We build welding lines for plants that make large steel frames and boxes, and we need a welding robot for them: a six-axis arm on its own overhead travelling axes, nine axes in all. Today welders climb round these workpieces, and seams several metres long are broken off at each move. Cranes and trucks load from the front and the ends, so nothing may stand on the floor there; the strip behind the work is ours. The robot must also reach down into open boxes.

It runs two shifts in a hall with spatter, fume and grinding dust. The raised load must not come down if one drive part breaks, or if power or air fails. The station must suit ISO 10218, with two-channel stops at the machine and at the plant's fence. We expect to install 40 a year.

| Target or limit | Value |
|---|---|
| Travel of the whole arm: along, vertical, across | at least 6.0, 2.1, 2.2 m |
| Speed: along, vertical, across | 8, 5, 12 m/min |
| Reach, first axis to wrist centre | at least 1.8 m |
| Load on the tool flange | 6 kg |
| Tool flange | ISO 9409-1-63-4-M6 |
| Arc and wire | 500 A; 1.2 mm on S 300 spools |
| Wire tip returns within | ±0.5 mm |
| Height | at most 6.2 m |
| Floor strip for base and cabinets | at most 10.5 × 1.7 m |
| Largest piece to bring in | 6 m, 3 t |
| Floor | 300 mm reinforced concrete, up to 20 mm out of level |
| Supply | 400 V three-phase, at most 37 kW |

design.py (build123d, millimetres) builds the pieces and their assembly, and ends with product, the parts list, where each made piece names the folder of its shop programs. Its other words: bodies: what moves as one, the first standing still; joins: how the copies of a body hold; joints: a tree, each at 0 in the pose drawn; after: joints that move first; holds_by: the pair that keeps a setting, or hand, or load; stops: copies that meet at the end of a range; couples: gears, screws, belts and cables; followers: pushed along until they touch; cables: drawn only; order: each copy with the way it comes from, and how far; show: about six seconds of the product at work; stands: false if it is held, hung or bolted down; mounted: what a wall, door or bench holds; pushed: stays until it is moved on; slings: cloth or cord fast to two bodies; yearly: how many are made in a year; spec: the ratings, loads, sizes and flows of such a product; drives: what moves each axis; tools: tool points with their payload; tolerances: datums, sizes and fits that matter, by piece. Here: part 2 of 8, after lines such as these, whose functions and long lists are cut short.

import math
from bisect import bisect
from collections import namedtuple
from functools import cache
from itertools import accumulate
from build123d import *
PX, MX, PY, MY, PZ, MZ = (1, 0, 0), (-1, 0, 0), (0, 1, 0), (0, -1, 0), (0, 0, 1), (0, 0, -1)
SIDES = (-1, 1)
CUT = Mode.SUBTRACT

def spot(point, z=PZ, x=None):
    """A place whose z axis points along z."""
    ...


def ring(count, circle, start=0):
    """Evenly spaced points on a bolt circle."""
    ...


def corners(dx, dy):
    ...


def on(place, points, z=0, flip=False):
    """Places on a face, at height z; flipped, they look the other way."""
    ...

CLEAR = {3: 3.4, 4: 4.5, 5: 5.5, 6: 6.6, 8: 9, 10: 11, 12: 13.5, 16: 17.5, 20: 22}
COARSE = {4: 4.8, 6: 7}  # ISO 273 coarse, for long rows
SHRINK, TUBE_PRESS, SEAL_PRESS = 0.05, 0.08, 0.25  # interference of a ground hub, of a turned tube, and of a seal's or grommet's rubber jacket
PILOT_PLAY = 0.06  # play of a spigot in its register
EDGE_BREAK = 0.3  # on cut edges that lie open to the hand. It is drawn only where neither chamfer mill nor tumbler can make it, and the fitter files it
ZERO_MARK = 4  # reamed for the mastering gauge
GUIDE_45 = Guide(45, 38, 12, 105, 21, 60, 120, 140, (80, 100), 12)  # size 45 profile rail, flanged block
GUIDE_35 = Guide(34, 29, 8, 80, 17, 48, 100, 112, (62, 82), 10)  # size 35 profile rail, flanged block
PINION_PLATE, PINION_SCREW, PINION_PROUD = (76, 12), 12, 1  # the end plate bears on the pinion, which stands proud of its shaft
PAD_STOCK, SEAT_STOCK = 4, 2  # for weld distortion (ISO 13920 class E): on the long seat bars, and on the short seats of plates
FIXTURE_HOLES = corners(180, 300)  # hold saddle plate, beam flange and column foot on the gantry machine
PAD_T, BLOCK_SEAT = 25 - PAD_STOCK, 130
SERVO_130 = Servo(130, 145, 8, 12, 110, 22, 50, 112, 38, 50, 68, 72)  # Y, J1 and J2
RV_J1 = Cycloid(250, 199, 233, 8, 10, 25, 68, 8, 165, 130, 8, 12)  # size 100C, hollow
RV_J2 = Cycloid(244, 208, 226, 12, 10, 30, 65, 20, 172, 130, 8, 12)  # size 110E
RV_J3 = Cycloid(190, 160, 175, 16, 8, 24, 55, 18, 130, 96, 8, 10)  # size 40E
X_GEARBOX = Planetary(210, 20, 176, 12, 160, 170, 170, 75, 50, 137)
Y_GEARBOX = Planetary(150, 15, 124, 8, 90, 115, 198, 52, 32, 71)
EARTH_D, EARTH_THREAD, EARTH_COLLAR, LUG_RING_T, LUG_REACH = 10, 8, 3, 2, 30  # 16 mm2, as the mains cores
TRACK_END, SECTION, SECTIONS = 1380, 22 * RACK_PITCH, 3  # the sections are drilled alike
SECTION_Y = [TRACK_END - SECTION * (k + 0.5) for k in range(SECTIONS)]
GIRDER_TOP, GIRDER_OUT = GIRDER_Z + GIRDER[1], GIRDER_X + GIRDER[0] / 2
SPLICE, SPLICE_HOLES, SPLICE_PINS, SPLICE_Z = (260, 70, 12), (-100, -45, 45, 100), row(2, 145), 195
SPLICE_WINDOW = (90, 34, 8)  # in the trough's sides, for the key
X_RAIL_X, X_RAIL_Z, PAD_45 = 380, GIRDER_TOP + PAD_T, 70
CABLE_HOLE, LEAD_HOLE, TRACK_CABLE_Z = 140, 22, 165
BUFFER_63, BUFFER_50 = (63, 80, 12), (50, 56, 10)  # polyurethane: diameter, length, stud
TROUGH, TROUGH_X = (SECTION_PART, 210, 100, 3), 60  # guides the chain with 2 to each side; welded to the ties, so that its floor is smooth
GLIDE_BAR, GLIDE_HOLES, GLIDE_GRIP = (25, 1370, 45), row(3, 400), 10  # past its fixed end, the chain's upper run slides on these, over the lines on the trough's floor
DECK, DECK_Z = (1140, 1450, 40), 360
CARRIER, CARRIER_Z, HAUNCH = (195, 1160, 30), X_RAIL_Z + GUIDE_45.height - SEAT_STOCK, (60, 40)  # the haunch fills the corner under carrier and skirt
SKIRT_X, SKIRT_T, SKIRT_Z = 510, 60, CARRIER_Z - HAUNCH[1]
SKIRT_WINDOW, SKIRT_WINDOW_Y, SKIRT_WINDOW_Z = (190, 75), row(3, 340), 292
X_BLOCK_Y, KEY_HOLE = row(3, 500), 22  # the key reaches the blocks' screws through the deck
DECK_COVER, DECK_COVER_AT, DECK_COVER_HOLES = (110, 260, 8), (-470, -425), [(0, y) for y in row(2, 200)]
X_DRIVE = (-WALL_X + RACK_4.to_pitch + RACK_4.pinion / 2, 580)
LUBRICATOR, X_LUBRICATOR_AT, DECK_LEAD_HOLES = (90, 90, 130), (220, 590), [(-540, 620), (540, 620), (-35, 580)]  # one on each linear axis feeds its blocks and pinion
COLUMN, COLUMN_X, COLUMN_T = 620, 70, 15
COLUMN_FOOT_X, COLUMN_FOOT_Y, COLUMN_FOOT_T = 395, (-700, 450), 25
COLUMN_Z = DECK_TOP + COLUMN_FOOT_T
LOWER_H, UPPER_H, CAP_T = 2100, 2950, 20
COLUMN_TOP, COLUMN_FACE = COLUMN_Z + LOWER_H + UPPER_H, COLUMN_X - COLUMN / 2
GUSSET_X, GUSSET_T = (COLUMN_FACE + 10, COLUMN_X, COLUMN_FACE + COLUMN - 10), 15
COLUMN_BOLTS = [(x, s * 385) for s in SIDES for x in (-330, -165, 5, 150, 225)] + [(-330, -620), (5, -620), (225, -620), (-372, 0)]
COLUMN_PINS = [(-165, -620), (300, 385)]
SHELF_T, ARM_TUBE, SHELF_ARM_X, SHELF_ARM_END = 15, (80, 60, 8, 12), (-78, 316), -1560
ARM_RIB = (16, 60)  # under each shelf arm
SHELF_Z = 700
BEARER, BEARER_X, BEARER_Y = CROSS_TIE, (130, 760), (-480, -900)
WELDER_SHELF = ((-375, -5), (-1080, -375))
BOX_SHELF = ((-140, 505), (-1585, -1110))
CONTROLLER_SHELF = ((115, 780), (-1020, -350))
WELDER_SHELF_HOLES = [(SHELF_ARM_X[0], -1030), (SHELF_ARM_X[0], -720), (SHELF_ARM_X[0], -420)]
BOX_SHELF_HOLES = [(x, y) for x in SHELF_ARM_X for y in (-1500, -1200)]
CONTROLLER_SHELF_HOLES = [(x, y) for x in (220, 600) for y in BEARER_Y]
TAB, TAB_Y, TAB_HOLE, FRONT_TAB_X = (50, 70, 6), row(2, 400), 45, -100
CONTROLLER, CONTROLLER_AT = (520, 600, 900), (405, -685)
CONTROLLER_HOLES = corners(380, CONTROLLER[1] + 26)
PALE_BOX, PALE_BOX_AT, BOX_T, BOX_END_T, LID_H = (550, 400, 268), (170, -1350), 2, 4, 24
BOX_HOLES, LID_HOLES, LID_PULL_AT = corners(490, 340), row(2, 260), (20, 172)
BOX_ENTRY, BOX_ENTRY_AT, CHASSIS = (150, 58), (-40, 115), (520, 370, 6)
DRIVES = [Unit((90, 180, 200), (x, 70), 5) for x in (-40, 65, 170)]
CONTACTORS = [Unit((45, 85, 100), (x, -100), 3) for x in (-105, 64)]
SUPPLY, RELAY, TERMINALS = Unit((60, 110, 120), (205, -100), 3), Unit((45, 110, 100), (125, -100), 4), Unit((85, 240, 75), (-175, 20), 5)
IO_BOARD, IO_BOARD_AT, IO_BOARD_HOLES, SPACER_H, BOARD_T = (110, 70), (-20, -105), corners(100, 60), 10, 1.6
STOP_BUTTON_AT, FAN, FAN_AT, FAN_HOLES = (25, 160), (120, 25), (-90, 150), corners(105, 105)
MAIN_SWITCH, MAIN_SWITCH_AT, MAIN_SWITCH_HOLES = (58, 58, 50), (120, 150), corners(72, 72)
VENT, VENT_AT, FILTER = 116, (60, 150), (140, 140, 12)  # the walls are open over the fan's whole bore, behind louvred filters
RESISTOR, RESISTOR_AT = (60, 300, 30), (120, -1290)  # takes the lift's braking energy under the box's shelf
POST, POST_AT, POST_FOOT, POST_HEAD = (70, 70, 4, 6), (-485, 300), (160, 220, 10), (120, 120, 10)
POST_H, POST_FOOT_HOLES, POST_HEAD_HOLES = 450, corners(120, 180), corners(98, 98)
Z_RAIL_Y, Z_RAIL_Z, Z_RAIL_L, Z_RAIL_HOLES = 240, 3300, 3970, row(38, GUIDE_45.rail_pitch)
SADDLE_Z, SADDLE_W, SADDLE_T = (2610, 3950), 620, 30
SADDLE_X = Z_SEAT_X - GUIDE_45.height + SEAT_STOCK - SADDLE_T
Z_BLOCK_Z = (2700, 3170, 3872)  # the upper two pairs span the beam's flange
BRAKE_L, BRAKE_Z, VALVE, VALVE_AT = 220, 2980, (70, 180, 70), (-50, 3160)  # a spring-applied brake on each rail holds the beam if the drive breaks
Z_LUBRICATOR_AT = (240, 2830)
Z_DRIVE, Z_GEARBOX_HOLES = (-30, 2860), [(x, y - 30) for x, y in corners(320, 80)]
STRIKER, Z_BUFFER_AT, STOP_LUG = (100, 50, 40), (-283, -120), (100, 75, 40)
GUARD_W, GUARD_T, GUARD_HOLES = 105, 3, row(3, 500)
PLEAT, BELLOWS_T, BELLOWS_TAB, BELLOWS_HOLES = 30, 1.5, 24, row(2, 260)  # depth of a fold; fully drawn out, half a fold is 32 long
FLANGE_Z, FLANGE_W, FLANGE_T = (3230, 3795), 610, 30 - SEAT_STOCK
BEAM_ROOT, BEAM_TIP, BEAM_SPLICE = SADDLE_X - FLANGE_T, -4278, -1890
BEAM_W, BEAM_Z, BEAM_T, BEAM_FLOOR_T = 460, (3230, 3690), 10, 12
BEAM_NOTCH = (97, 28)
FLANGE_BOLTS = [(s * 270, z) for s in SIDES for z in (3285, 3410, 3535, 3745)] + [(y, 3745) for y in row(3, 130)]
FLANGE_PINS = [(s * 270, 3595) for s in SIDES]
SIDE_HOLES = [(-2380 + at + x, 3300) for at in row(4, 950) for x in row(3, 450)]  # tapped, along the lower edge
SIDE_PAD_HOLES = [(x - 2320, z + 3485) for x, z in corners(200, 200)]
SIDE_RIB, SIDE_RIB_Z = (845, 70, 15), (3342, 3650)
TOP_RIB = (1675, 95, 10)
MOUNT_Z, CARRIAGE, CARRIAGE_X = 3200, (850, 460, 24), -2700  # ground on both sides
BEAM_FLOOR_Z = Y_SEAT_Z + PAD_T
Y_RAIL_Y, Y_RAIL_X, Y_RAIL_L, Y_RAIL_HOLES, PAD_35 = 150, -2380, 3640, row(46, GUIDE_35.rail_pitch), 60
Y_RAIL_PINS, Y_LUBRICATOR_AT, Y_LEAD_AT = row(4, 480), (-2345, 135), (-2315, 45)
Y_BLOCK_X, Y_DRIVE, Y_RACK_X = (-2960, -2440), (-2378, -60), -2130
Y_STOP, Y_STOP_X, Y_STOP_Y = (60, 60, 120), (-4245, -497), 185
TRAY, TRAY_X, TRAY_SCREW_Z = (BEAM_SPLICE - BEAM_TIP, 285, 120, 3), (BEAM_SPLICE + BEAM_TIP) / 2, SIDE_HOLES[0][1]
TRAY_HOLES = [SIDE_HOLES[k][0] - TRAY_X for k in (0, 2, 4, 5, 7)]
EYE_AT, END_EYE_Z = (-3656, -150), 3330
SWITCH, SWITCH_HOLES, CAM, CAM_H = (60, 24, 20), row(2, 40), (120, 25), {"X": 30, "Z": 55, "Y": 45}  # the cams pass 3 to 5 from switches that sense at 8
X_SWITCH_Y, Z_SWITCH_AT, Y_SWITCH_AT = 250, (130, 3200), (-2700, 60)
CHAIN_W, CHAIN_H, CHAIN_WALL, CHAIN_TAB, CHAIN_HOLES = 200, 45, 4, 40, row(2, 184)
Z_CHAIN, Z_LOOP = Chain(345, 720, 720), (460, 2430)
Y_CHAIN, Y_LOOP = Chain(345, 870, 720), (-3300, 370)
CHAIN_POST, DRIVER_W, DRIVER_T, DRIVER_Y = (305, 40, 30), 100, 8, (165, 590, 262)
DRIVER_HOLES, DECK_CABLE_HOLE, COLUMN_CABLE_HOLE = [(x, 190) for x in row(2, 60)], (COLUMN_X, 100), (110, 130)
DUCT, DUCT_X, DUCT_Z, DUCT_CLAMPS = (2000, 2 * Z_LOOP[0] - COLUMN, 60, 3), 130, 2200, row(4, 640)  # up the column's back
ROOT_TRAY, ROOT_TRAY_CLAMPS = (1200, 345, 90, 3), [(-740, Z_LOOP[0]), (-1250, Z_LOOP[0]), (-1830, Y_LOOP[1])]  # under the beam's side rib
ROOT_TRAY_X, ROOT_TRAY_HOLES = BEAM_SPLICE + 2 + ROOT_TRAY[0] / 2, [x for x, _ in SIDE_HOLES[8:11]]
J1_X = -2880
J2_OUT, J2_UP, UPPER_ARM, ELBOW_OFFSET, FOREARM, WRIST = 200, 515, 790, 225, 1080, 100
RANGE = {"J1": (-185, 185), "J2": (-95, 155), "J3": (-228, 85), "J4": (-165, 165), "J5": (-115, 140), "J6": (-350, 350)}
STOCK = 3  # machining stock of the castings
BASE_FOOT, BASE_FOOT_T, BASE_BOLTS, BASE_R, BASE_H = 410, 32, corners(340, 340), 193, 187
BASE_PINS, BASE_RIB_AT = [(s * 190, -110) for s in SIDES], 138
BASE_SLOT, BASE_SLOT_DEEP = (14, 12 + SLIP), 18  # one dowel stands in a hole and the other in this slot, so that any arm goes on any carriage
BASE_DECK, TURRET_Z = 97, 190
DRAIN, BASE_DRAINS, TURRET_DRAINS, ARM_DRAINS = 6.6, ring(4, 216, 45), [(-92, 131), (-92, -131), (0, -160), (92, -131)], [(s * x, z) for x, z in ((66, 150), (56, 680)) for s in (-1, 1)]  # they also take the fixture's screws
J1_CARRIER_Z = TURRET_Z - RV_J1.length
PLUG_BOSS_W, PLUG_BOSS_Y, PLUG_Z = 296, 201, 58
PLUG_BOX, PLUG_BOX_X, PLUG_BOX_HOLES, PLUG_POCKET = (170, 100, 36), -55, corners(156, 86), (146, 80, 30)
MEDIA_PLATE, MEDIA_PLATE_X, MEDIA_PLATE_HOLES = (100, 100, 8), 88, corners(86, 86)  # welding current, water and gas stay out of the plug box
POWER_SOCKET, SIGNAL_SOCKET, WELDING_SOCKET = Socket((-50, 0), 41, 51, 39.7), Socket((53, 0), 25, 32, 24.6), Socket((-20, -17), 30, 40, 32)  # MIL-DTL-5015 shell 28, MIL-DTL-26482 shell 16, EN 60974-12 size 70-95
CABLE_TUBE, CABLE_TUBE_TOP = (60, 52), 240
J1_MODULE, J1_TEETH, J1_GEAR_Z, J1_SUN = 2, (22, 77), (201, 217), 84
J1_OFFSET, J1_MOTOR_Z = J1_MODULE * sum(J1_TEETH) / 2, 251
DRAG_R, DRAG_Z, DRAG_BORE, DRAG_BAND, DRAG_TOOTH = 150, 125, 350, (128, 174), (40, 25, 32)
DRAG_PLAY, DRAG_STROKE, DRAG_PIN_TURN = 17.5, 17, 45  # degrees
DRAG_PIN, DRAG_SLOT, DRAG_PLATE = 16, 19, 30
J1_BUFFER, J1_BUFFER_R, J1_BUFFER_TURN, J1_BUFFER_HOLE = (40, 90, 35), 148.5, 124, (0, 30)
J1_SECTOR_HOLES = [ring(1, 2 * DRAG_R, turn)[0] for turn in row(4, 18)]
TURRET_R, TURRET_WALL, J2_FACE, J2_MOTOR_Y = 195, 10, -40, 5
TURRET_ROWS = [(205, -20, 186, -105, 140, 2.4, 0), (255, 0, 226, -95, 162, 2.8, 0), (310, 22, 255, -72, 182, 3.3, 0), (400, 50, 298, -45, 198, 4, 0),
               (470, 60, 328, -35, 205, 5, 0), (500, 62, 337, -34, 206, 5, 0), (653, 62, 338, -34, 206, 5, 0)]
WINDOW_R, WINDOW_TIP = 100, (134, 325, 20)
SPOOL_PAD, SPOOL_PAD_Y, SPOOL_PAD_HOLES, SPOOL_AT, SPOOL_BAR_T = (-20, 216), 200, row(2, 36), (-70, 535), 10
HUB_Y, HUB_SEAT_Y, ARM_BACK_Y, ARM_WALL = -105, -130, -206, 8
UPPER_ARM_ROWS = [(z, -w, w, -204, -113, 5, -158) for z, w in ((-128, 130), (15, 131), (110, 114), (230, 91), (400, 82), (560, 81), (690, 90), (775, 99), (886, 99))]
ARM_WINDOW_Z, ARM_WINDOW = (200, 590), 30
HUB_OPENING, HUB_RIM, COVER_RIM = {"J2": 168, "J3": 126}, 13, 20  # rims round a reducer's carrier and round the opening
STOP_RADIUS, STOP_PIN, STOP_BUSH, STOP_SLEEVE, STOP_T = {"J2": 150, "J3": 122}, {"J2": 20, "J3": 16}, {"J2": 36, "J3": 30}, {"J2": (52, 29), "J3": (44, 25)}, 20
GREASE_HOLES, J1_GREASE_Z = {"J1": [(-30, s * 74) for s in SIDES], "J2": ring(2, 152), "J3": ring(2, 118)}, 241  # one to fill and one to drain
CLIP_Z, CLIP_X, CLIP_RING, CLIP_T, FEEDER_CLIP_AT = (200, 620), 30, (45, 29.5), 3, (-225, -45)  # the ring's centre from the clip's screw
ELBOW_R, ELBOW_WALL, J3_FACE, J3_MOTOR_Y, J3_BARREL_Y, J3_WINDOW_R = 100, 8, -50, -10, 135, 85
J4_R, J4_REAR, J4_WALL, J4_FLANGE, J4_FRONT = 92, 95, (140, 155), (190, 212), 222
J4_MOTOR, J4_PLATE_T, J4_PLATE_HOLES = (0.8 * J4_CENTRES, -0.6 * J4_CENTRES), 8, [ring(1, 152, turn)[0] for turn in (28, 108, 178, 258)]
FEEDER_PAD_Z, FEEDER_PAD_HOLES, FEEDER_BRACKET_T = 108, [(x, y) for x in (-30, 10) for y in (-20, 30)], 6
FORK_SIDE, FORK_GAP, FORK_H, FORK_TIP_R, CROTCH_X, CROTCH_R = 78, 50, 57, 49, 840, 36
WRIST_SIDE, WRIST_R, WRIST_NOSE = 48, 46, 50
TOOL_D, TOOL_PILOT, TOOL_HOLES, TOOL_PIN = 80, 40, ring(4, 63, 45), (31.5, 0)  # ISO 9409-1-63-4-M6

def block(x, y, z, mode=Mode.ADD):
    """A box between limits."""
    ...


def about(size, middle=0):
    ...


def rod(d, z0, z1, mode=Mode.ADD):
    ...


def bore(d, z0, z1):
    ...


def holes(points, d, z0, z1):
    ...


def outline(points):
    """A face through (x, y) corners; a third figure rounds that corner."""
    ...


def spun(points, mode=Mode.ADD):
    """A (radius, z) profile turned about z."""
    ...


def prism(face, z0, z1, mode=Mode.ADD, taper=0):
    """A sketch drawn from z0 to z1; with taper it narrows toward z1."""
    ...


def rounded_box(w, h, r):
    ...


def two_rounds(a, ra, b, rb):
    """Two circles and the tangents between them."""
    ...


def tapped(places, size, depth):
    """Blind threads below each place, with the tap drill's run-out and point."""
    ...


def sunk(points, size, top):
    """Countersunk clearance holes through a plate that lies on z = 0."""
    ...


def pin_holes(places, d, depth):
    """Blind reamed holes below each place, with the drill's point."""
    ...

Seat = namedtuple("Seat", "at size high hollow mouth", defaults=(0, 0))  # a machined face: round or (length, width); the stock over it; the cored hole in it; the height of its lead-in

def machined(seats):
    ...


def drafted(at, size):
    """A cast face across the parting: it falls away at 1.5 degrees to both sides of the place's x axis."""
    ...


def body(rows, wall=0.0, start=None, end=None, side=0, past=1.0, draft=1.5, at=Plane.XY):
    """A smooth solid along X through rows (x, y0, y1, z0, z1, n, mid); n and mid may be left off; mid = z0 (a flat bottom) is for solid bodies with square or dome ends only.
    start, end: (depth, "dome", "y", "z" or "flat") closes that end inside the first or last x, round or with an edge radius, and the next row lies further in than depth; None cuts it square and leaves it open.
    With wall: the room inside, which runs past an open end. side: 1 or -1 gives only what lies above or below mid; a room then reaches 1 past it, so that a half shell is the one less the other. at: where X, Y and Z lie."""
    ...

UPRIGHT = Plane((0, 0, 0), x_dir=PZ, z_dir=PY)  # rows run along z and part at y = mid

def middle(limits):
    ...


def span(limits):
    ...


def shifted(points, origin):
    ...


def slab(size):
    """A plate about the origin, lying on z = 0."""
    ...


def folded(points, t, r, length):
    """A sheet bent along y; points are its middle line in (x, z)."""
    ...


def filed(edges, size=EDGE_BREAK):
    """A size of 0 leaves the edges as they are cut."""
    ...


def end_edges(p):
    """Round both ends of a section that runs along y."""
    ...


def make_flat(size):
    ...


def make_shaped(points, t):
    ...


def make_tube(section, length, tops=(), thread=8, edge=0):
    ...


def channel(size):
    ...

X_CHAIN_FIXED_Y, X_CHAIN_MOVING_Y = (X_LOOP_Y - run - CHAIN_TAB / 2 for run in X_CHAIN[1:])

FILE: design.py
Y_CHAIN_FIXED_X, Y_CHAIN_MOVING_X = (Y_LOOP[0] + run + CHAIN_TAB / 2 for run in Y_CHAIN[1:])
Z_CHAIN_Z = Z_LOOP[1] + Z_CHAIN.fixed + CHAIN_TAB / 2
GLIDE_AT = corners(CHAIN_W - GLIDE_BAR[0], SECTION / 2)


def make_chain_trough(edge=EDGE_BREAK):
    with BuildPart() as p:
        channel(TROUGH)
        filed(end_edges(p), edge)
        holes([(x, at + y) for x, at in GLIDE_AT for y in GLIDE_HOLES], 5, 0, TROUGH[3])
        holes([(x, X_CHAIN_FIXED_Y - SECTION_Y[1]) for x in CHAIN_HOLES], CLEAR[5], 0, TROUGH[3])
        with Locations(*[spot((0, s * (SECTION / 2 - SPLICE_PINS[1]), SPLICE_Z - GIRDER_TOP), PX) for s in SIDES]):
            prism(rounded_box(*SPLICE_WINDOW), *about(TROUGH[1]), CUT)
    return p.part


# ================================================================ platform
def block_holes(guide, along_x=False):
    return corners(*guide.holes) if along_x else corners(*guide.holes[::-1])


CARRIER_X = SKIRT_X - CARRIER[0] / 2
CARRIER_HOLES = [(X_RAIL_X - CARRIER_X + x, y + at) for at in X_BLOCK_Y for x, y in block_holes(GUIDE_45)]
CARRIER_SEATS = [Seat(spot((X_RAIL_X - CARRIER_X, 0, SEAT_STOCK), MZ), (BLOCK_SEAT, CARRIER[1]), SEAT_STOCK)]
KEY_HOLES = [(s * (CARRIER_X + x), y) for s in SIDES for x, y in CARRIER_HOLES]
X_GEARBOX_HOLES, Y_GEARBOX_HOLES = (corners(g.holes, g.holes) for g in (X_GEARBOX, Y_GEARBOX))
SKIRT_H = DECK_Z - SKIRT_Z


def make_block_carrier():
    with BuildPart() as p:
        slab(CARRIER)
        machined(CARRIER_SEATS)
        holes(CARRIER_HOLES, CLEAR[12], 0, CARRIER[2])
        tapped([spot((-CARRIER[0] / 2, X_SWITCH_Y + y, CARRIER[2] / 2), MX) for y in SWITCH_HOLES], 5, 12)
    return p.part


def make_carrier_haunch():
    return make_flat((HAUNCH[0], CARRIER[1], HAUNCH[1]))


def make_skirt():
    with BuildPart() as p:
        slab((CARRIER[1], SKIRT_H, SKIRT_T))
        with Locations(*[(y, SKIRT_WINDOW_Z - SKIRT_Z - SKIRT_H / 2) for y in SKIRT_WINDOW_Y]):
            prism(rounded_box(*SKIRT_WINDOW, 15), 0, SKIRT_T, CUT)
    return p.part


def make_platform_deck():
    t = DECK[2]
    with BuildPart() as p:
        prism(rounded_box(*DECK[:2], 10), 0, t)
        holes(KEY_HOLES, KEY_HOLE, 0, t)
        holes(DECK_LEAD_HOLES, LEAD_HOLE, 0, t)
        holes(COLUMN_BOLTS, 20, 0, t)
        holes(COLUMN_PINS, 16, 0, t)
        with Locations(X_DRIVE):
            bore(X_GEARBOX.pilot + 2, 0, t)  # room to set the mesh
            holes(X_GEARBOX_HOLES, X_GEARBOX.screw, 0, t)
        with Locations(POST_AT):
            holes(POST_FOOT_HOLES, 10, 0, t)
        holes([DECK_CABLE_HOLE], 240, 0, t)
        tapped([spot((TROUGH_X + x, X_CHAIN_MOVING_Y, 0), MZ) for x in CHAIN_HOLES], 5, 12)
        tapped(on(Pos(*X_LUBRICATOR_AT), lugs(LUBRICATOR), t), 4, 10)
        tapped(on(Pos(*DECK_COVER_AT), DECK_COVER_HOLES, t), 6, 12)
    return p.part


def make_deck_cover():
    with BuildPart() as p:
        prism(rounded_box(*DECK_COVER[:2], 8), 0, DECK_COVER[2])
        sunk(DECK_COVER_HOLES, 6, DECK_COVER[2])
    return p.part


def make_column_foot():
    with BuildPart() as p:
        block((-COLUMN_FOOT_X, COLUMN_FOOT_X), COLUMN_FOOT_Y, (0, COLUMN_FOOT_T))
        holes(COLUMN_BOLTS, CLEAR[20], 0, COLUMN_FOOT_T)
        holes(COLUMN_PINS, 16, 0, COLUMN_FOOT_T)
        holes([(x, y) for x, y in KEY_HOLES if abs(x) < COLUMN_FOOT_X and y < COLUMN_FOOT_Y[1]], KEY_HOLE, 0, COLUMN_FOOT_T)
        tapped([Pos(SADDLE_X - BELLOWS_TAB / 2, y, COLUMN_FOOT_T) for y in BELLOWS_HOLES], 6, 12)
        holes([DECK_CABLE_HOLE], 240, 0, COLUMN_FOOT_T)
        holes([(x, y) for x, y in FIXTURE_HOLES if y < 0], CLEAR[6], 0, COLUMN_FOOT_T)  # inside the column
    return p.part


def make_column_plate(height):
    """One edge is the column's corner; the others lie in seams."""
    with BuildPart() as p:
        slab((COLUMN - COLUMN_T, height, COLUMN_T))
        filed(p.edges().group_by(Axis.Z)[-1].sort_by(Axis.X)[0])
    return p.part


def make_lower_column_plate():
    x, z = COLUMN_CABLE_HOLE
    with BuildPart() as p:
        add(make_column_plate(LOWER_H))
        holes([(x, z - LOWER_H / 2)], CABLE_HOLE, 0, COLUMN_T)
    return p.part


def make_upper_column_plate():
    return make_column_plate(UPPER_H)


def make_diaphragm(w, h, t):
    with BuildPart() as p:
        slab((w, h, t))
        chamfer(p.edges().filter_by(Axis.Z), 25)
        bore(0.55 * min(w, h) // 10 * 10, 0, t)
    return p.part


def make_column_cap():
    with BuildPart() as p:
        block((SADDLE_X - BELLOWS_TAB - COLUMN_X, COLUMN / 2 + 5), about(COLUMN + 10), (0, CAP_T))
        holes([(SADDLE_X - BELLOWS_TAB / 2 - COLUMN_X, y) for y in BELLOWS_HOLES], 6, 0, CAP_T)
        bore(100, 0, CAP_T)  # vent and lifting hole
    return p.part


def make_front_gusset():
    w, h = -COLUMN_FOOT_Y[0] - COLUMN / 2 - 15, SHELF_Z - COLUMN_Z
    return make_shaped([(20, 0), (w, 0), (w, h), (0, h), (0, 20)], GUSSET_T)


def make_rear_gusset():
    w, h = COLUMN_FOOT_Y[1] - COLUMN / 2 - 15, SHELF_Z - COLUMN_Z
    return make_shaped([(20, 0), (w, 0), (w, 25), (25, h), (0, h), (0, 20)], GUSSET_T)


def make_column_duct(edge=EDGE_BREAK):
    with BuildPart() as p:
        channel(DUCT)
        filed(end_edges(p), edge)
        holes([(x, y) for x in CHAIN_HOLES for y in DUCT_CLAMPS], 5, 0, DUCT[3])
    return p.part


SHELF_ARM_Y = (SHELF_ARM_END, -COLUMN / 2)


def make_shelf_arm():
    return make_tube(ARM_TUBE, span(SHELF_ARM_Y), sorted({y - middle(SHELF_ARM_Y) for _, y in WELDER_SHELF_HOLES + BOX_SHELF_HOLES}))


def make_arm_rib():
    return make_flat((ARM_RIB[1], span(SHELF_ARM_Y), ARM_RIB[0]))


def make_shelf_tie():
    return make_tube(ARM_TUBE, span(SHELF_ARM_X) - ARM_TUBE[0])


def make_arm_end_plate():
    with BuildPart() as p:
        prism(outline([(-45, 0), (-45, -72), (-8, -72), (-8, -120), (8, -120), (8, -72), (45, -72), (45, 0)]), 0, 8)
        holes([(s * 22, -42) for s in SIDES], 14, 0, 8)  # vents
    return p.part


def make_shelf_bearer():
    return make_tube(BEARER, span(BEARER_X), sorted({x - middle(BEARER_X) for x, _ in CONTROLLER_SHELF_HOLES}), edge=EDGE_BREAK)


def make_shelf(limits, screws, at=(0, 0), threads=(), size=6):
    centre = [middle(side) for side in limits]
    with BuildPart() as p:
        prism(rounded_box(*map(span, limits), 10), 0, SHELF_T)
        sunk(shifted(screws, centre), 8, SHELF_T)
        if threads:
            with Locations(*shifted([at], centre)):
                holes(threads, size, 0, SHELF_T)
    return p.part


def make_welder_shelf():
    return make_shelf(WELDER_SHELF, WELDER_SHELF_HOLES)


def make_box_shelf():
    with BuildPart() as p:
        add(make_shelf(BOX_SHELF, BOX_SHELF_HOLES, PALE_BOX_AT, BOX_HOLES, 6))
        with Locations(*shifted([RESISTOR_AT], [middle(side) for side in BOX_SHELF])):
            holes(lugs(RESISTOR), 4, 0, SHELF_T)
    return p.part


def make_controller_shelf():
    return make_shelf(CONTROLLER_SHELF, CONTROLLER_SHELF_HOLES, CONTROLLER_AT, CONTROLLER_HOLES, 10)


def make_retaining_tab():
    with BuildPart() as p:
        block(about(TAB[0]), (0, TAB[1]), (0, TAB[2]))
        holes([(0, TAB_HOLE)], CLEAR[6], 0, TAB[2])
    return p.part


def lugs(size):
    """The two fixing holes of an electrical unit."""
    return [(0, s * (size[1] / 2 + 8)) for s in SIDES]


UNIT_HOLES = [(unit.at[0] + x, unit.at[1] + y) for unit in (*DRIVES, *CONTACTORS, SUPPLY, RELAY, TERMINALS) for x, y in lugs(unit.size)]
LID_SCREW_Z = PALE_BOX[2] - 12


def vents(t):
    bore(VENT, 0, t)
    holes(FAN_HOLES, CLEAR[4], 0, t)


def make_box_body():
    """Floor, front and back in one sheet."""
    with BuildPart() as p:
        with Locations(Rot(0, 0, 90)):
            channel((PALE_BOX[0] - 2 * BOX_END_T, *PALE_BOX[1:], BOX_T))
        holes(BOX_HOLES, CLEAR[6], 0, BOX_T)
        with Locations(spot((VENT_AT[0], PALE_BOX[1] / 2, VENT_AT[1]), MY)):  # the air leaves at the back
            vents(BOX_T)
    return p.part


def make_box_end(entry):
    (w, h), t = PALE_BOX[1:], BOX_END_T
    with BuildPart() as p:
        prism(outline([(-w / 2, 0, 2 * BOX_T), (w / 2, 0, 2 * BOX_T), (w / 2, h), (-w / 2, h)]), 0, t)
        holes([(y, LID_SCREW_Z) for y in LID_HOLES], 4, 0, t)
        if entry:
            with Locations(BOX_ENTRY_AT):
                prism(rounded_box(*BOX_ENTRY, 4), 0, t, CUT)
                holes([(s * (BOX_ENTRY[0] / 2 + 10), 0) for s in SIDES], 4, 0, t)
        else:
            holes([STOP_BUTTON_AT], 22.3, 0, t)  # 22 mm push-button standard
            with Locations(FAN_AT):
                vents(t)
            with Locations(MAIN_SWITCH_AT):
                prism(rounded_box(MAIN_SWITCH[0] + 2, MAIN_SWITCH[1] + 2, 6), 0, t, CUT)
                holes(MAIN_SWITCH_HOLES, 4, 0, t)
    return p.part


def make_box_lid(edge=EDGE_BREAK):
    w, d, t = PALE_BOX[0], PALE_BOX[1] + 1, BOX_T
    tray = lambda size: [(-(size + t) / 2, 3 - LID_H), (-(size + t) / 2, 3 + t / 2), ((size + t) / 2, 3 + t / 2), ((size + t) / 2, 3 - LID_H)]
    with BuildPart() as p:
        folded(tray(w), t, t, d - 4 * t)
        with Locations(Rot(0, 0, 90)):
            folded(tray(d), t, t, w - 4 * t)
        filed(p.edges().group_by(Axis.Z)[0], edge)
        with Locations(spot((0, 0, LID_SCREW_Z - PALE_BOX[2]), PX)):
            holes([(y, 0) for y in LID_HOLES], CLEAR[4], -w, w)
        holes([LID_PULL_AT], 12.2, 0, 10)
    return p.part


def make_chassis_plate():
    with BuildPart() as p:
        prism(rounded_box(*CHASSIS[:2], 5), 0, CHASSIS[2])
        holes(BOX_HOLES, CLEAR[6], 0, CHASSIS[2])
        holes(UNIT_HOLES, 4, 0, CHASSIS[2])
        with Locations(IO_BOARD_AT):
            holes(IO_BOARD_HOLES, 3, 0, CHASSIS[2])
    return p.part


def make_board(size, places):
    with BuildPart() as p:
        slab((*size, BOARD_T))
        holes(places, 3.2, 0, BOARD_T)
    return p.part


def make_interface_board():
    return make_board(IO_BOARD, IO_BOARD_HOLES)


def make_post_plate(size, places, screw):
    with BuildPart() as p:
        prism(rounded_box(*size[:2], 6), 0, size[2])
        holes(places, CLEAR[screw], 0, size[2])
        bore(30, 0, size[2])
    return p.part


# ================================================================ saddle
SADDLE_MID, Z_LEAD_AT = middle(SADDLE_Z), [(Z_SWITCH_AT[0], Z_SWITCH_AT[1] - 55), (Z_SWITCH_AT[0], 2700)]
SADDLE_BELLOWS_SCREWS = [spot((SADDLE_X, y, z - s * BELLOWS_TAB / 2), MX) for s, z in zip(SIDES, SADDLE_Z) for y in BELLOWS_HOLES]
Z_BLOCK_SCREWS = [(s * Z_RAIL_Y + y, at + z) for s in SIDES for at in Z_BLOCK_Z for y, z in block_holes(GUIDE_45)]
BRAKE_SCREWS = [(s * Z_RAIL_Y + y, BRAKE_Z + z) for s in SIDES for y, z in block_holes(GUIDE_45)]
SADDLE_SEATS = [Seat(Pos(s * Z_RAIL_Y, 0, SADDLE_T - SEAT_STOCK), (SADDLE_W - 2 * Z_RAIL_Y, span(SADDLE_Z)), SEAT_STOCK) for s in SIDES]


def make_saddle_plate():
    with BuildPart() as p:
        slab((SADDLE_W, span(SADDLE_Z), SADDLE_T))
        machined(SADDLE_SEATS)
        holes(FIXTURE_HOLES, CLEAR[6], 0, SADDLE_T)
        with Locations((0, -SADDLE_MID)):
            holes(Z_BLOCK_SCREWS + BRAKE_SCREWS, CLEAR[12], 0, SADDLE_T)
            holes(FLANGE_BOLTS, 20, 0, SADDLE_T)
            holes(FLANGE_PINS, 16, 0, SADDLE_T)
            tapped(on(Pos(*Z_LUBRICATOR_AT), lugs(LUBRICATOR), flip=True) + on(Pos(*VALVE_AT) * Rot(0, 0, 90), lugs(VALVE), flip=True), 4, 10)
            holes([(Z_SWITCH_AT[0], Z_SWITCH_AT[1] + z) for z in SWITCH_HOLES], 5, 0, SADDLE_T)
            holes(Z_LEAD_AT, LEAD_HOLE, 0, SADDLE_T)
            with Locations(Z_DRIVE):
                bore(132, 0, SADDLE_T)
                holes(Z_GEARBOX_HOLES, 16, 0, SADDLE_T)
        tapped([spot((at.position.Y, at.position.Z - SADDLE_MID, 0), MZ) for at in SADDLE_BELLOWS_SCREWS], 6, 12)
        tapped([spot((s * SADDLE_W / 2, z, SADDLE_T / 2), (s, 0, 0)) for s in SIDES for z in GUARD_HOLES], 6, 12)
    return p.part


def make_saddle_guard():
    with BuildPart() as p:
        slab((GUARD_W, span(SADDLE_Z), GUARD_T))
        holes([((SADDLE_T - GUARD_W) / 2, z) for z in GUARD_HOLES], CLEAR[6], 0, GUARD_T)
    return p.part


def make_stop_lug():
    with BuildPart() as p:
        block(about(STOP_LUG[0]), (0, STOP_LUG[1]), (0, STOP_LUG[2]))
        holes([(0, COLUMN_FACE - Z_BUFFER_AT[0])], BUFFER_63[2], 0, STOP_LUG[2])
    return p.part


def make_pinion_plate():
    with BuildPart() as p:
        rod(PINION_PLATE[0], 0, PINION_PLATE[1])
        sunk([(0, 0)], PINION_SCREW, PINION_PLATE[1])
    return p.part


def make_chain_post(length, hole):
    with BuildPart() as p:
        block((-length + CHAIN_W / 2, CHAIN_W / 2), about(CHAIN_POST[1]), (0, CHAIN_POST[2]))
        holes([(x, 0) for x in CHAIN_HOLES], hole, 0, CHAIN_POST[2])
    return p.part


# ================================================================ beam and carriage
ROOT_X, TIP_X = (BEAM_SPLICE, BEAM_ROOT), (BEAM_TIP, BEAM_SPLICE)
BEAM_INSIDE = BEAM_W - 2 * BEAM_T
Y_BLOCK_SCREWS = [(at + x, s * Y_RAIL_Y + y) for s in SIDES for at in Y_BLOCK_X for x, y in block_holes(GUIDE_35, True)]


def make_beam_flange():
    with BuildPart() as p:
        prism(rounded_box(FLANGE_W, span(FLANGE_Z), 15), 0, FLANGE_T)
        holes(FIXTURE_HOLES, CLEAR[6], 0, FLANGE_T)
        holes(shifted(FLANGE_BOLTS, (0, middle(FLANGE_Z))), CLEAR[20], 0, FLANGE_T)
        holes(shifted(FLANGE_PINS, (0, middle(FLANGE_Z))), 16, 0, FLANGE_T)
        holes([(0, middle((BEAM_FLOOR_Z, BEAM_Z[1])) - middle(FLANGE_Z))], 200, 0, FLANGE_T)
    return p.part


def on_side_plate(points, limits):
    return shifted([(x, z) for x, z in points if limits[0] < x < limits[1]], (middle(limits), BEAM_Z[0]))


def make_root_side_plate():
    (x0, x1), h, (notch, rise) = about(span(ROOT_X)), span(BEAM_Z), BEAM_NOTCH
    with BuildPart() as p:
        prism(outline([(x0, 0), (x1 - notch, 0), (x1 - notch, rise, 5), (x1, rise), (x1, h), (x0, h)]), 0, BEAM_T)
        holes(on_side_plate(SIDE_HOLES, ROOT_X), 6, 0, BEAM_T)
    return p.part


def make_tip_side_plate():
    with BuildPart() as p:
        block(about(span(TIP_X)), (0, span(BEAM_Z)), (0, BEAM_T))
        holes(on_side_plate(SIDE_HOLES, TIP_X), 6, 0, BEAM_T)
        holes(on_side_plate(SIDE_PAD_HOLES, TIP_X), 10, 0, BEAM_T)
    return p.part


def make_root_chord_plate():
    return make_flat((span(ROOT_X), BEAM_INSIDE, BEAM_FLOOR_T))


def make_tip_chord_plate():
    with BuildPart() as p:
        slab((span(TIP_X), BEAM_INSIDE, BEAM_FLOOR_T))
        holes(shifted([EYE_AT], (middle(TIP_X), 0)), 16, 0, BEAM_FLOOR_T)
    return p.part


def make_beam_end_plate():
    with BuildPart() as p:
        slab((BEAM_W, span(BEAM_Z), BEAM_FLOOR_T))
        filed(p.edges().group_by(Axis.Z)[0])
        holes([(EYE_AT[1], END_EYE_Z - middle(BEAM_Z))], 16, 0, BEAM_FLOOR_T)
    return p.part


def make_side_rib():
    length, w, t = SIDE_RIB
    return make_shaped([(-length, 0), (0, 0), (0, w), (-60, w), (-length, 10)], t)


def make_top_rib():
    length, h, t = TOP_RIB
    with BuildPart() as p:
        prism(outline([(-length, 0), (0, 0), (0, h), (-450, h), (-length, 35)]), 0, t)
        holes([(-85, h / 2)], 36, 0, t)  # for a shackle
    return p.part


def make_y_stop():
    with BuildPart() as p:
        slab(Y_STOP)
        tapped([spot((Y_STOP[0] / 2, 0, 32), PX)], BUFFER_50[2], 16)
    return p.part


def make_chain_tray(edge=EDGE_BREAK):
    with BuildPart() as p:
        channel(TRAY)
        filed(end_edges(p), edge)
        with Locations(spot((-TRAY[1] / 2, 0, TRAY_SCREW_Z - BEAM_Z[0]), PX)):
            holes([(-y, 0) for y in TRAY_HOLES], COARSE[6], 0, TRAY[3])
        holes([(Y_LOOP[1] - BEAM_W / 2 - TRAY[1] / 2 + x, TRAY_X - Y_CHAIN_FIXED_X) for x in CHAIN_HOLES], CLEAR[5], 0, TRAY[3])
    return p.part

def make_root_tray(edge=EDGE_BREAK):
    with BuildPart() as p:
        channel(ROOT_TRAY)
        filed(end_edges(p), edge)
        with Locations(spot((-ROOT_TRAY[1] / 2, 0, TRAY_SCREW_Z - BEAM_Z[0]), PX)):
            holes([(ROOT_TRAY_X - x, 0) for x in ROOT_TRAY_HOLES], COARSE[6], 0, ROOT_TRAY[3])
        holes([(y + across - (BEAM_W + ROOT_TRAY[1]) / 2, ROOT_TRAY_X - x) for x, y in ROOT_TRAY_CLAMPS for across in CHAIN_HOLES], 5, 0, ROOT_TRAY[3])
    return p.part


def make_carriage_plate():
    """Drawn underside up."""
    t, under = CARRIAGE[2], lambda points: [(x - CARRIAGE_X, -y) for x, y in points]
    with BuildPart() as p:
        slab(CARRIAGE)
        sunk(under(Y_BLOCK_SCREWS), 10, t)
        with Locations(*under([(J1_X, 0)])):
            holes(BASE_BOLTS, 16, 0, t)
            holes(BASE_PINS, 12, 0, t)
        with Locations(*under([Y_DRIVE])):
            bore(Y_GEARBOX.pilot + 1, 0, t)
            holes(Y_GEARBOX_HOLES, Y_GEARBOX.screw, 0, t)
        holes(under([(Y_SWITCH_AT[0] + x, Y_SWITCH_AT[1]) for x in SWITCH_HOLES]), 5, 0, t)
        holes(under([(Y_CHAIN_MOVING_X + x, y) for x, y in DRIVER_HOLES]), 8, 0, t)
        holes(under([Y_LEAD_AT]), LEAD_HOLE, 0, t)
        tapped(on(Pos(*under([Y_LUBRICATOR_AT])[0]), lugs(LUBRICATOR), t), 4, 10)
    return p.part


DRIVER_H = BEAM_Z[0] + TRAY[3] + Y_CHAIN.outer - MOUNT_Z


def make_chain_driver(edge=EDGE_BREAK):
    """Reaches from the carriage round the tray to the chain's upper end; x here runs across the beam."""
    t, (start, out, end) = DRIVER_T, DRIVER_Y
    with BuildPart() as p:
        folded([(start, -t / 2), (out, -t / 2), (out, DRIVER_H + t / 2), (end, DRIVER_H + t / 2)], t, 10, DRIVER_W)
        filed(end_edges(p), edge)
        holes([(y, x) for x, y in DRIVER_HOLES], CLEAR[8], -t, 0)
        holes([(Y_LOOP[1] + x, 0) for x in CHAIN_HOLES], CLEAR[5], DRIVER_H, DRIVER_H + t)
    return p.part


# ================================================================ arm castings
J2_AT = spot((J2_OUT, J2_FACE, J2_UP), MY, PZ)  # the reducers' mounting faces, z toward the upper arm
J3_AT = spot((0, J3_FACE, 0), MY, PZ)
J1_AT = spot((0, 0, TURRET_Z), MZ)
J1_MOTOR_AT = spot((-J1_OFFSET, 0, J1_MOTOR_Z), MZ)  # the motors' faces, z along the shaft
J2_MOTOR_AT = spot((J2_OUT, J2_MOTOR_Y, J2_UP), MY)
J3_MOTOR_AT = spot((0, J3_MOTOR_Y, 0), MY)
J4_AXIS = spot((0, 0, ELBOW_OFFSET), PX)
J4_MOTOR_AT = J4_AXIS * Pos(*J4_MOTOR, J4_REAR - J4_PLATE_T)
ALONG_X, ALONG_Y = spot((0, 0, 0), PX), spot((0, 0, 0), MY)  # sketches in (y, z) and in (x, z)
PLUG_AT = spot((0, -PLUG_BOSS_Y, PLUG_Z), MY)
DRAG_PINS = [ring(1, 2 * DRAG_R, 180 + s * DRAG_PIN_TURN)[0] for s in SIDES]
J1_BUFFERS = [Rot(0, 0, 180 + s * J1_BUFFER_TURN) * Pos(J1_BUFFER_R, 0) * Rot(0, 0, 90 - 90 * s) for s in SIDES]
SPOOL_PAD_AT = spot((SPOOL_PAD[0], SPOOL_PAD_Y, SPOOL_PAD[1]), PY)
STOP_MIDDLE = {"J2": sum(RANGE["J2"]) / 2 + 180, "J3": -sum(RANGE["J3"]) / 2}  # the middle of the dead angle, from +z toward +x
CASE_HOLES = {"J1": ring(RV_J1.count, RV_J1.circle, 22.5), "J2": ring(RV_J2.count, RV_J2.circle, -STOP_MIDDLE["J2"]), "J3": ring(RV_J3.count, RV_J3.circle, -STOP_MIDDLE["J3"] - 180 / RV_J3.count)}
OUT_HOLES = {axis: ring(rv.out_count, rv.out_circle, 22.5) for axis, rv in (("J1", RV_J1), ("J2", RV_J2), ("J3", RV_J3))}
HUBS = {"J2": (RV_J2, 0, 1), "J3": (RV_J3, UPPER_ARM, -1)}  # reducer, place along the upper arm, the way to its stop pin
# At a joint's zero, the marks of its two links lie side by side and take the two pins of the mastering gauge
ZERO_MARKS = {"Arm base": [spot((BASE_R - 4.5, 0, 170), PX)],
              "Turret": [spot((TURRET_R, 0, 205), PX), spot((J2_OUT + 136, -20, J2_UP), PX)],
              "Upper arm": [spot((131, -158, 0), PX), spot((-99, -158, UPPER_ARM), MX)],
              "Elbow housing": [spot((-ELBOW_R, -15, 0), MX), Pos(J4_FRONT - 9, 0, ELBOW_OFFSET + J4_R)],
              "Forearm": [Pos(J4_FRONT + 10, 0, J4_R - 1)],
              "Fork": [Pos(FOREARM, -57, FORK_TIP_R)],
              "Wrist body": [Pos(0, -43, WRIST_R - 4), Pos(35, 0, WRIST_R + 2)],
              "Tool flange": [spot((0, TOOL_D / 2, 6), PY)]}


def zero_marks(piece, depth=6):
    pin_holes(ZERO_MARKS[piece], ZERO_MARK, depth)


def motor_holes(servo):
    return ring(4, servo.circle, 45)


@cache
def base_skin():
    wall, ledge = DRAG_BORE / 2, DRAG_Z + DRAG_PLATE - STOCK
    with BuildPart() as p:
        spun([(0, -STOCK), (BASE_R, -STOCK), (BASE_R - 5, BASE_H + STOCK), (wall + 2, BASE_H + STOCK), (wall + 1, ledge + 4), (wall - STOCK, ledge), (wall - STOCK - 1, DRAG_Z + STOCK, 3), (0, DRAG_Z + STOCK)])
        prism(rounded_box(BASE_FOOT, BASE_FOOT, 36), -STOCK, BASE_FOOT_T + STOCK, taper=2)
        with Locations((0, -158)):  # boss for the plug box and the media plate
            prism(rounded_box(PLUG_BOSS_W, 96, 8), -STOCK, 116, taper=1.5)
        with Locations((0, 190)):  # lug
            prism(rounded_box(40, 26, 6), -STOCK, 62, taper=2)
        rib = Solid.make_loft([(Pos(x, 0, z) * rounded_box(length, t, 4)).face().outer_wire() for x, z, length, t in ((155, BASE_FOOT_T, 86, 14), (121, 110, 16, 9))])
        with Locations(*[Rot(0, 0, turn) * Pos(0, s * BASE_RIB_AT) for turn, s in ((0, 1), (90, -1), (90, 1), (180, -1))]):  # ribs beside the foot's screws
            add(rib)
    return p.part


@cache
def base_room():
    with BuildPart() as p:
        spun([(0, -45), (BASE_R - 16, -45), (BASE_R - 12, -STOCK), (BASE_R - 16, 104, 8), (90, 104), (86, BASE_DECK - STOCK), (0, BASE_DECK - STOCK)])
        with Locations((0, -140)):
            prism(rounded_box(PLUG_BOSS_W - 30, 92, 6), 14, 102)
    return p.part


BASE_SEATS = [Seat(spot((0, 0, 0), MZ), (BASE_FOOT + 20, BASE_FOOT + 20), STOCK, 340), Seat(spot((0, 0, BASE_DECK), MZ), 184, STOCK),
              Seat(Pos(0, 0, BASE_H), 2 * BASE_R, STOCK, 340), Seat(Pos(0, 0, DRAG_Z + STOCK), DRAG_BORE, DRAG_PLATE, 340), Seat(Pos(0, 0, J1_CARRIER_Z), RV_J1.carrier + PILOT_PLAY, 6, mouth=6),
              Seat(Pos(0, 0, BASE_DECK - 1), CABLE_TUBE[0] - TUBE_PRESS / 2, 27, mouth=26), *[Seat(Pos(x, y, BASE_FOOT_T), 36, STOCK) for x, y in BASE_BOLTS],
              Seat(PLUG_AT, (BASE_FOOT + 20, 130), 6),
              *[Seat(PLUG_AT * Pos(x, 0, -18), d, 18) for x, d in ((PLUG_BOX_X + POWER_SOCKET.at[0], 40), (PLUG_BOX_X + SIGNAL_SOCKET.at[0], 28), (MEDIA_PLATE_X, 84))]]
DRAG_FLOOR = Seat(Pos(0, 0, DRAG_Z), DRAG_BORE, STOCK, 244)  # faced round the deck's middle
BASE_EARTH = PLUG_AT * spot((-160, BASE_FOOT_T / 2 - PLUG_Z, 0), PZ, PY)


@cache
def make_arm_base():
    with BuildPart() as p:
        add(base_skin())
        add(base_room(), mode=CUT)
        machined(BASE_SEATS)
        with Locations(DRAG_FLOOR.at):
            spun([(DRAG_FLOOR.hollow / 2, 0), (DRAG_BORE / 2, 0), (DRAG_BORE / 2, STOCK), (DRAG_FLOOR.hollow / 2, STOCK)], CUT)
        holes(BASE_BOLTS, CLEAR[16], 0, BASE_FOOT_T)
        holes(BASE_PINS[:1], 12, 0, BASE_FOOT_T + STOCK)
        with BuildSketch(Pos(*BASE_PINS[1])):
            SlotOverall(*BASE_SLOT)
        extrude(amount=BASE_SLOT_DEEP, mode=CUT)
        holes(OUT_HOLES["J1"], CLEAR[RV_J1.out_screw], BASE_DECK, J1_CARRIER_Z)
        tapped(on(PLUG_AT * Pos(PLUG_BOX_X, 0), PLUG_BOX_HOLES) + on(PLUG_AT * Pos(MEDIA_PLATE_X, 0), MEDIA_PLATE_HOLES), 5, 10)
        tapped([BASE_EARTH], EARTH_THREAD, 12)
        holes(DRAG_PINS + J1_SECTOR_HOLES, 12, BASE_DECK, DRAG_Z)
        with Locations(*J1_BUFFERS):
            holes([J1_BUFFER_HOLE], 6, BASE_DECK, DRAG_Z)
        holes(BASE_DRAINS, DRAIN, BASE_DECK, DRAG_Z + STOCK)
        zero_marks("Arm base")
    return p.part


@cache
def turret_skin():
    with BuildPart() as p:
        spun([(0, TURRET_Z - 7), (TURRET_R, TURRET_Z - 7), (TURRET_R, 240, 14), (0, 246)])
        drafted(J1_AT * Pos(0, 0, 5.9), 2 * TURRET_R + 2)
        add(body(TURRET_ROWS, end=(138, "z"), at=UPRIGHT))
        with Locations((-J1_OFFSET, 0)):
            spun([(0, 225), (85, 225), (85, J1_MOTOR_Z + 2), (0, J1_MOTOR_Z + 4)])
        with Locations(J2_AT):
            spun([(0, -38), (131, -38), (129, STOCK), (0, STOCK)])
        with Locations(SPOOL_PAD_AT):
            prism(rounded_box(70, 42, 8), -30, STOCK, taper=2)
    return p.part


@cache
def turret_room():
    with BuildPart() as p:
        add(body(TURRET_ROWS, TURRET_WALL, end=(138, "z"), at=UPRIGHT))
        bore(500, 150, 244)
        with Locations(J2_AT):  # the motor's wall stays
            bore(270, J2_FACE - J2_MOTOR_Y - STOCK, 60)
            rod(SERVO_130.pilot - 56, -60, 0)
            rod(RV_J2.pilot - 2 * STOCK, STOCK - RV_J2.rear - 2, 40)
        with Locations(ALONG_Y):
            prism(two_rounds((J2_OUT, J2_UP), WINDOW_R, WINDOW_TIP[:2], WINDOW_TIP[2]), -255, -110)
        spun([(0, 150), (183, 150), (183, 225, 8), (136, 225, 8), (136, 180), (78, 180), (78, 219), (27, 219), (27, 246), (36, 250), (36, 300, 30), (0, 300)])
        holes([(DRAG_R, 0)], 44, 180, 230)  # boss for the stop's dog
        with Locations((-J1_OFFSET, 0)):  # the pinion's pocket ends short of the register in which the O-ring seals
            rod(56, J1_GEAR_Z[0] - 3.5, 238)
    return p.part


TURRET_SEATS = [Seat(J1_AT, 2 * TURRET_R + 10, 8, 150), Seat(J1_AT * Pos(0, 0, -RV_J1.rear), RV_J1.pilot + PILOT_PLAY, RV_J1.rear, 150, RV_J1.rear),
                Seat(spot((0, 0, 222), MZ), 166, 25), Seat(spot((0, 0, 230), MZ), 75, 8, mouth=8), Seat(spot((0, 0, 252), MZ), CABLE_TUBE[0] + 4, 22),
                Seat(Pos(-J1_OFFSET, 0, J1_MOTOR_Z), 174, 5), Seat(Pos(-J1_OFFSET, 0, J1_MOTOR_Z - 5), SERVO_130.pilot + PILOT_PLAY, 5, mouth=5), Seat(Pos(-J1_OFFSET, 0, 234), 65, 12, mouth=12),
                Seat(J2_AT, 266, 20, 190), Seat(J2_AT * Pos(0, 0, -RV_J2.rear - 2), RV_J2.pilot + PILOT_PLAY, RV_J2.rear + 2, 50, RV_J2.rear + 2),
                Seat(J2_AT * Pos(0, 0, -33), 62, 11, mouth=11),
                Seat(J2_MOTOR_AT * Rot(180, 0, 0), 170, STOCK, 50), Seat(J2_MOTOR_AT * Rot(180, 0, 0) * Pos(0, 0, -4), SERVO_130.pilot + PILOT_PLAY, 4, 50, 4),
                Seat(SPOOL_PAD_AT, (90, 60), STOCK), *[Seat(Pos(x, y, J1_GREASE_Z), 26, 8) for x, y in GREASE_HOLES["J1"]]]


@cache
def make_turret():
    with BuildPart() as p:
        add(turret_skin())
        add(turret_room(), mode=CUT)
        machined(TURRET_SEATS)
        tapped(on(J1_AT, CASE_HOLES["J1"]), RV_J1.screw, 18)
        tapped(on(J1_MOTOR_AT, motor_holes(SERVO_130), flip=True), SERVO_130.screw, 15)
        tapped(on(J2_AT, CASE_HOLES["J2"]), RV_J2.screw, 18)
        tapped(on(J2_MOTOR_AT, motor_holes(SERVO_130), flip=True), SERVO_130.screw, 15)
        holes(GREASE_HOLES["J1"], 6, 220, J1_GREASE_Z)
        with Locations(J2_MOTOR_AT):
            holes(GREASE_HOLES["J2"], 6, 0, 25)
        with Locations(SPOOL_PAD_AT):
            holes([(x, 0) for x in SPOOL_PAD_HOLES], 8, -24, 0)
        holes(TURRET_DRAINS, DRAIN, 220, 250)
        tapped(on(J1_AT, [(DRAG_R, 0)]), 20, 28)
        zero_marks("Turret")
    return p.part


def hub_at(axis, y, way=PY):
    return spot((0, y, HUBS[axis][1]), way, PZ)


def hub_cover_holes(axis):
    return ring(4, HUB_OPENING[axis] + 20, 45)


def stop_pin_at(axis):
    return spot((0, HUB_Y + 4, HUBS[axis][1] + HUBS[axis][2] * STOP_RADIUS[axis]), PY)


CLIP_AT = [spot((CLIP_X, ARM_BACK_Y, z), MY) for z in CLIP_Z]


@cache
def upper_arm_skin():
    with BuildPart() as p:
        add(body(UPPER_ARM_ROWS, start=(128, "z"), end=(96, "z"), at=UPRIGHT))
        for axis, (rv, _, _) in HUBS.items():
            with Locations(hub_at(axis, HUB_Y)):
                spun([(0, -30), (rv.carrier / 2 + HUB_RIM + 2, -30), (rv.carrier / 2 + HUB_RIM, 4 + STOCK), (0, 4 + STOCK)])
            with Locations(hub_at(axis, ARM_BACK_Y, MY)):
                spun([(0, -28), (HUB_OPENING[axis] / 2 + COVER_RIM + 2, -28), (HUB_OPENING[axis] / 2 + COVER_RIM, STOCK), (0, STOCK)])
        with Locations(*[stop_pin_at(axis) for axis in HUBS]):
            spun([(0, -20), (23, -20), (21, STOCK), (0, STOCK)])
        with Locations(*CLIP_AT):
            spun([(0, -10), (14, -10), (13, STOCK), (0, STOCK)])
    return p.part


@cache
def upper_arm_room():
    with BuildPart() as p:
        add(body(UPPER_ARM_ROWS, ARM_WALL, start=(128, "z"), end=(96, "z"), at=UPRIGHT))
        for axis, (rv, _, _) in HUBS.items():
            with Locations(hub_at(axis, HUB_SEAT_Y, MY)):
                bore(HUB_OPENING[axis] + 4, -30, STOCK)
            with Locations(hub_at(axis, ARM_BACK_Y, MY)):
                bore(HUB_OPENING[axis] + 36, -18, 0)
                rod(HUB_OPENING[axis], -40, 45)
        with Locations(*[stop_pin_at(axis) for axis in HUBS]):
            bore(40, -46, 0)
        with Locations(*CLIP_AT):
            bore(24, -20, 0)
        for z, way in zip(ARM_WINDOW_Z, SIDES[::-1]):  # three-cornered windows, which also bear the core
            with Locations(ALONG_Y * Pos(0, z)):
                prism(outline([(-ARM_WINDOW, -way * ARM_WINDOW * 0.7, 5), (ARM_WINDOW, -way * ARM_WINDOW * 0.7, 5), (0, way * ARM_WINDOW * 1.2, 5)]), 85, 140)
    return p.part


UPPER_ARM_SEATS = [*[seat for axis, (rv, _, _) in HUBS.items() for seat in (
    Seat(hub_at(axis, HUB_Y + 4), rv.carrier + 34, STOCK, rv.carrier - 50), Seat(hub_at(axis, HUB_Y), rv.carrier + PILOT_PLAY, 4 + STOCK, mouth=4), Seat(stop_pin_at(axis), 50, STOCK),
    Seat(hub_at(axis, ARM_BACK_Y, MY), HUB_OPENING[axis] + 48, STOCK, HUB_OPENING[axis] - 6), Seat(hub_at(axis, HUB_SEAT_Y, MY), HUB_OPENING[axis] - 8, STOCK))],
    *[Seat(at, 32, STOCK) for at in CLIP_AT]]


@cache
def make_upper_arm():
    with BuildPart() as p:
        add(upper_arm_skin())
        add(upper_arm_room(), mode=CUT)
        machined(UPPER_ARM_SEATS)
        for axis, (rv, _, _) in HUBS.items():
            with Locations(hub_at(axis, HUB_Y)):
                holes(OUT_HOLES[axis], CLEAR[rv.out_screw], HUB_SEAT_Y - HUB_Y, 0)
            tapped(on(hub_at(axis, ARM_BACK_Y, MY), hub_cover_holes(axis)), 5, 11)
            tapped([stop_pin_at(axis)], STOP_PIN[axis], 30)
        tapped(CLIP_AT, 6, 12)
        with Locations(ALONG_Y):
            holes(ARM_DRAINS, DRAIN, 100, 210)
        zero_marks("Upper arm", ARM_WALL / 2)
    return p.part


FEEDER_PAD_AT = Pos(-10, 5, FEEDER_PAD_Z)
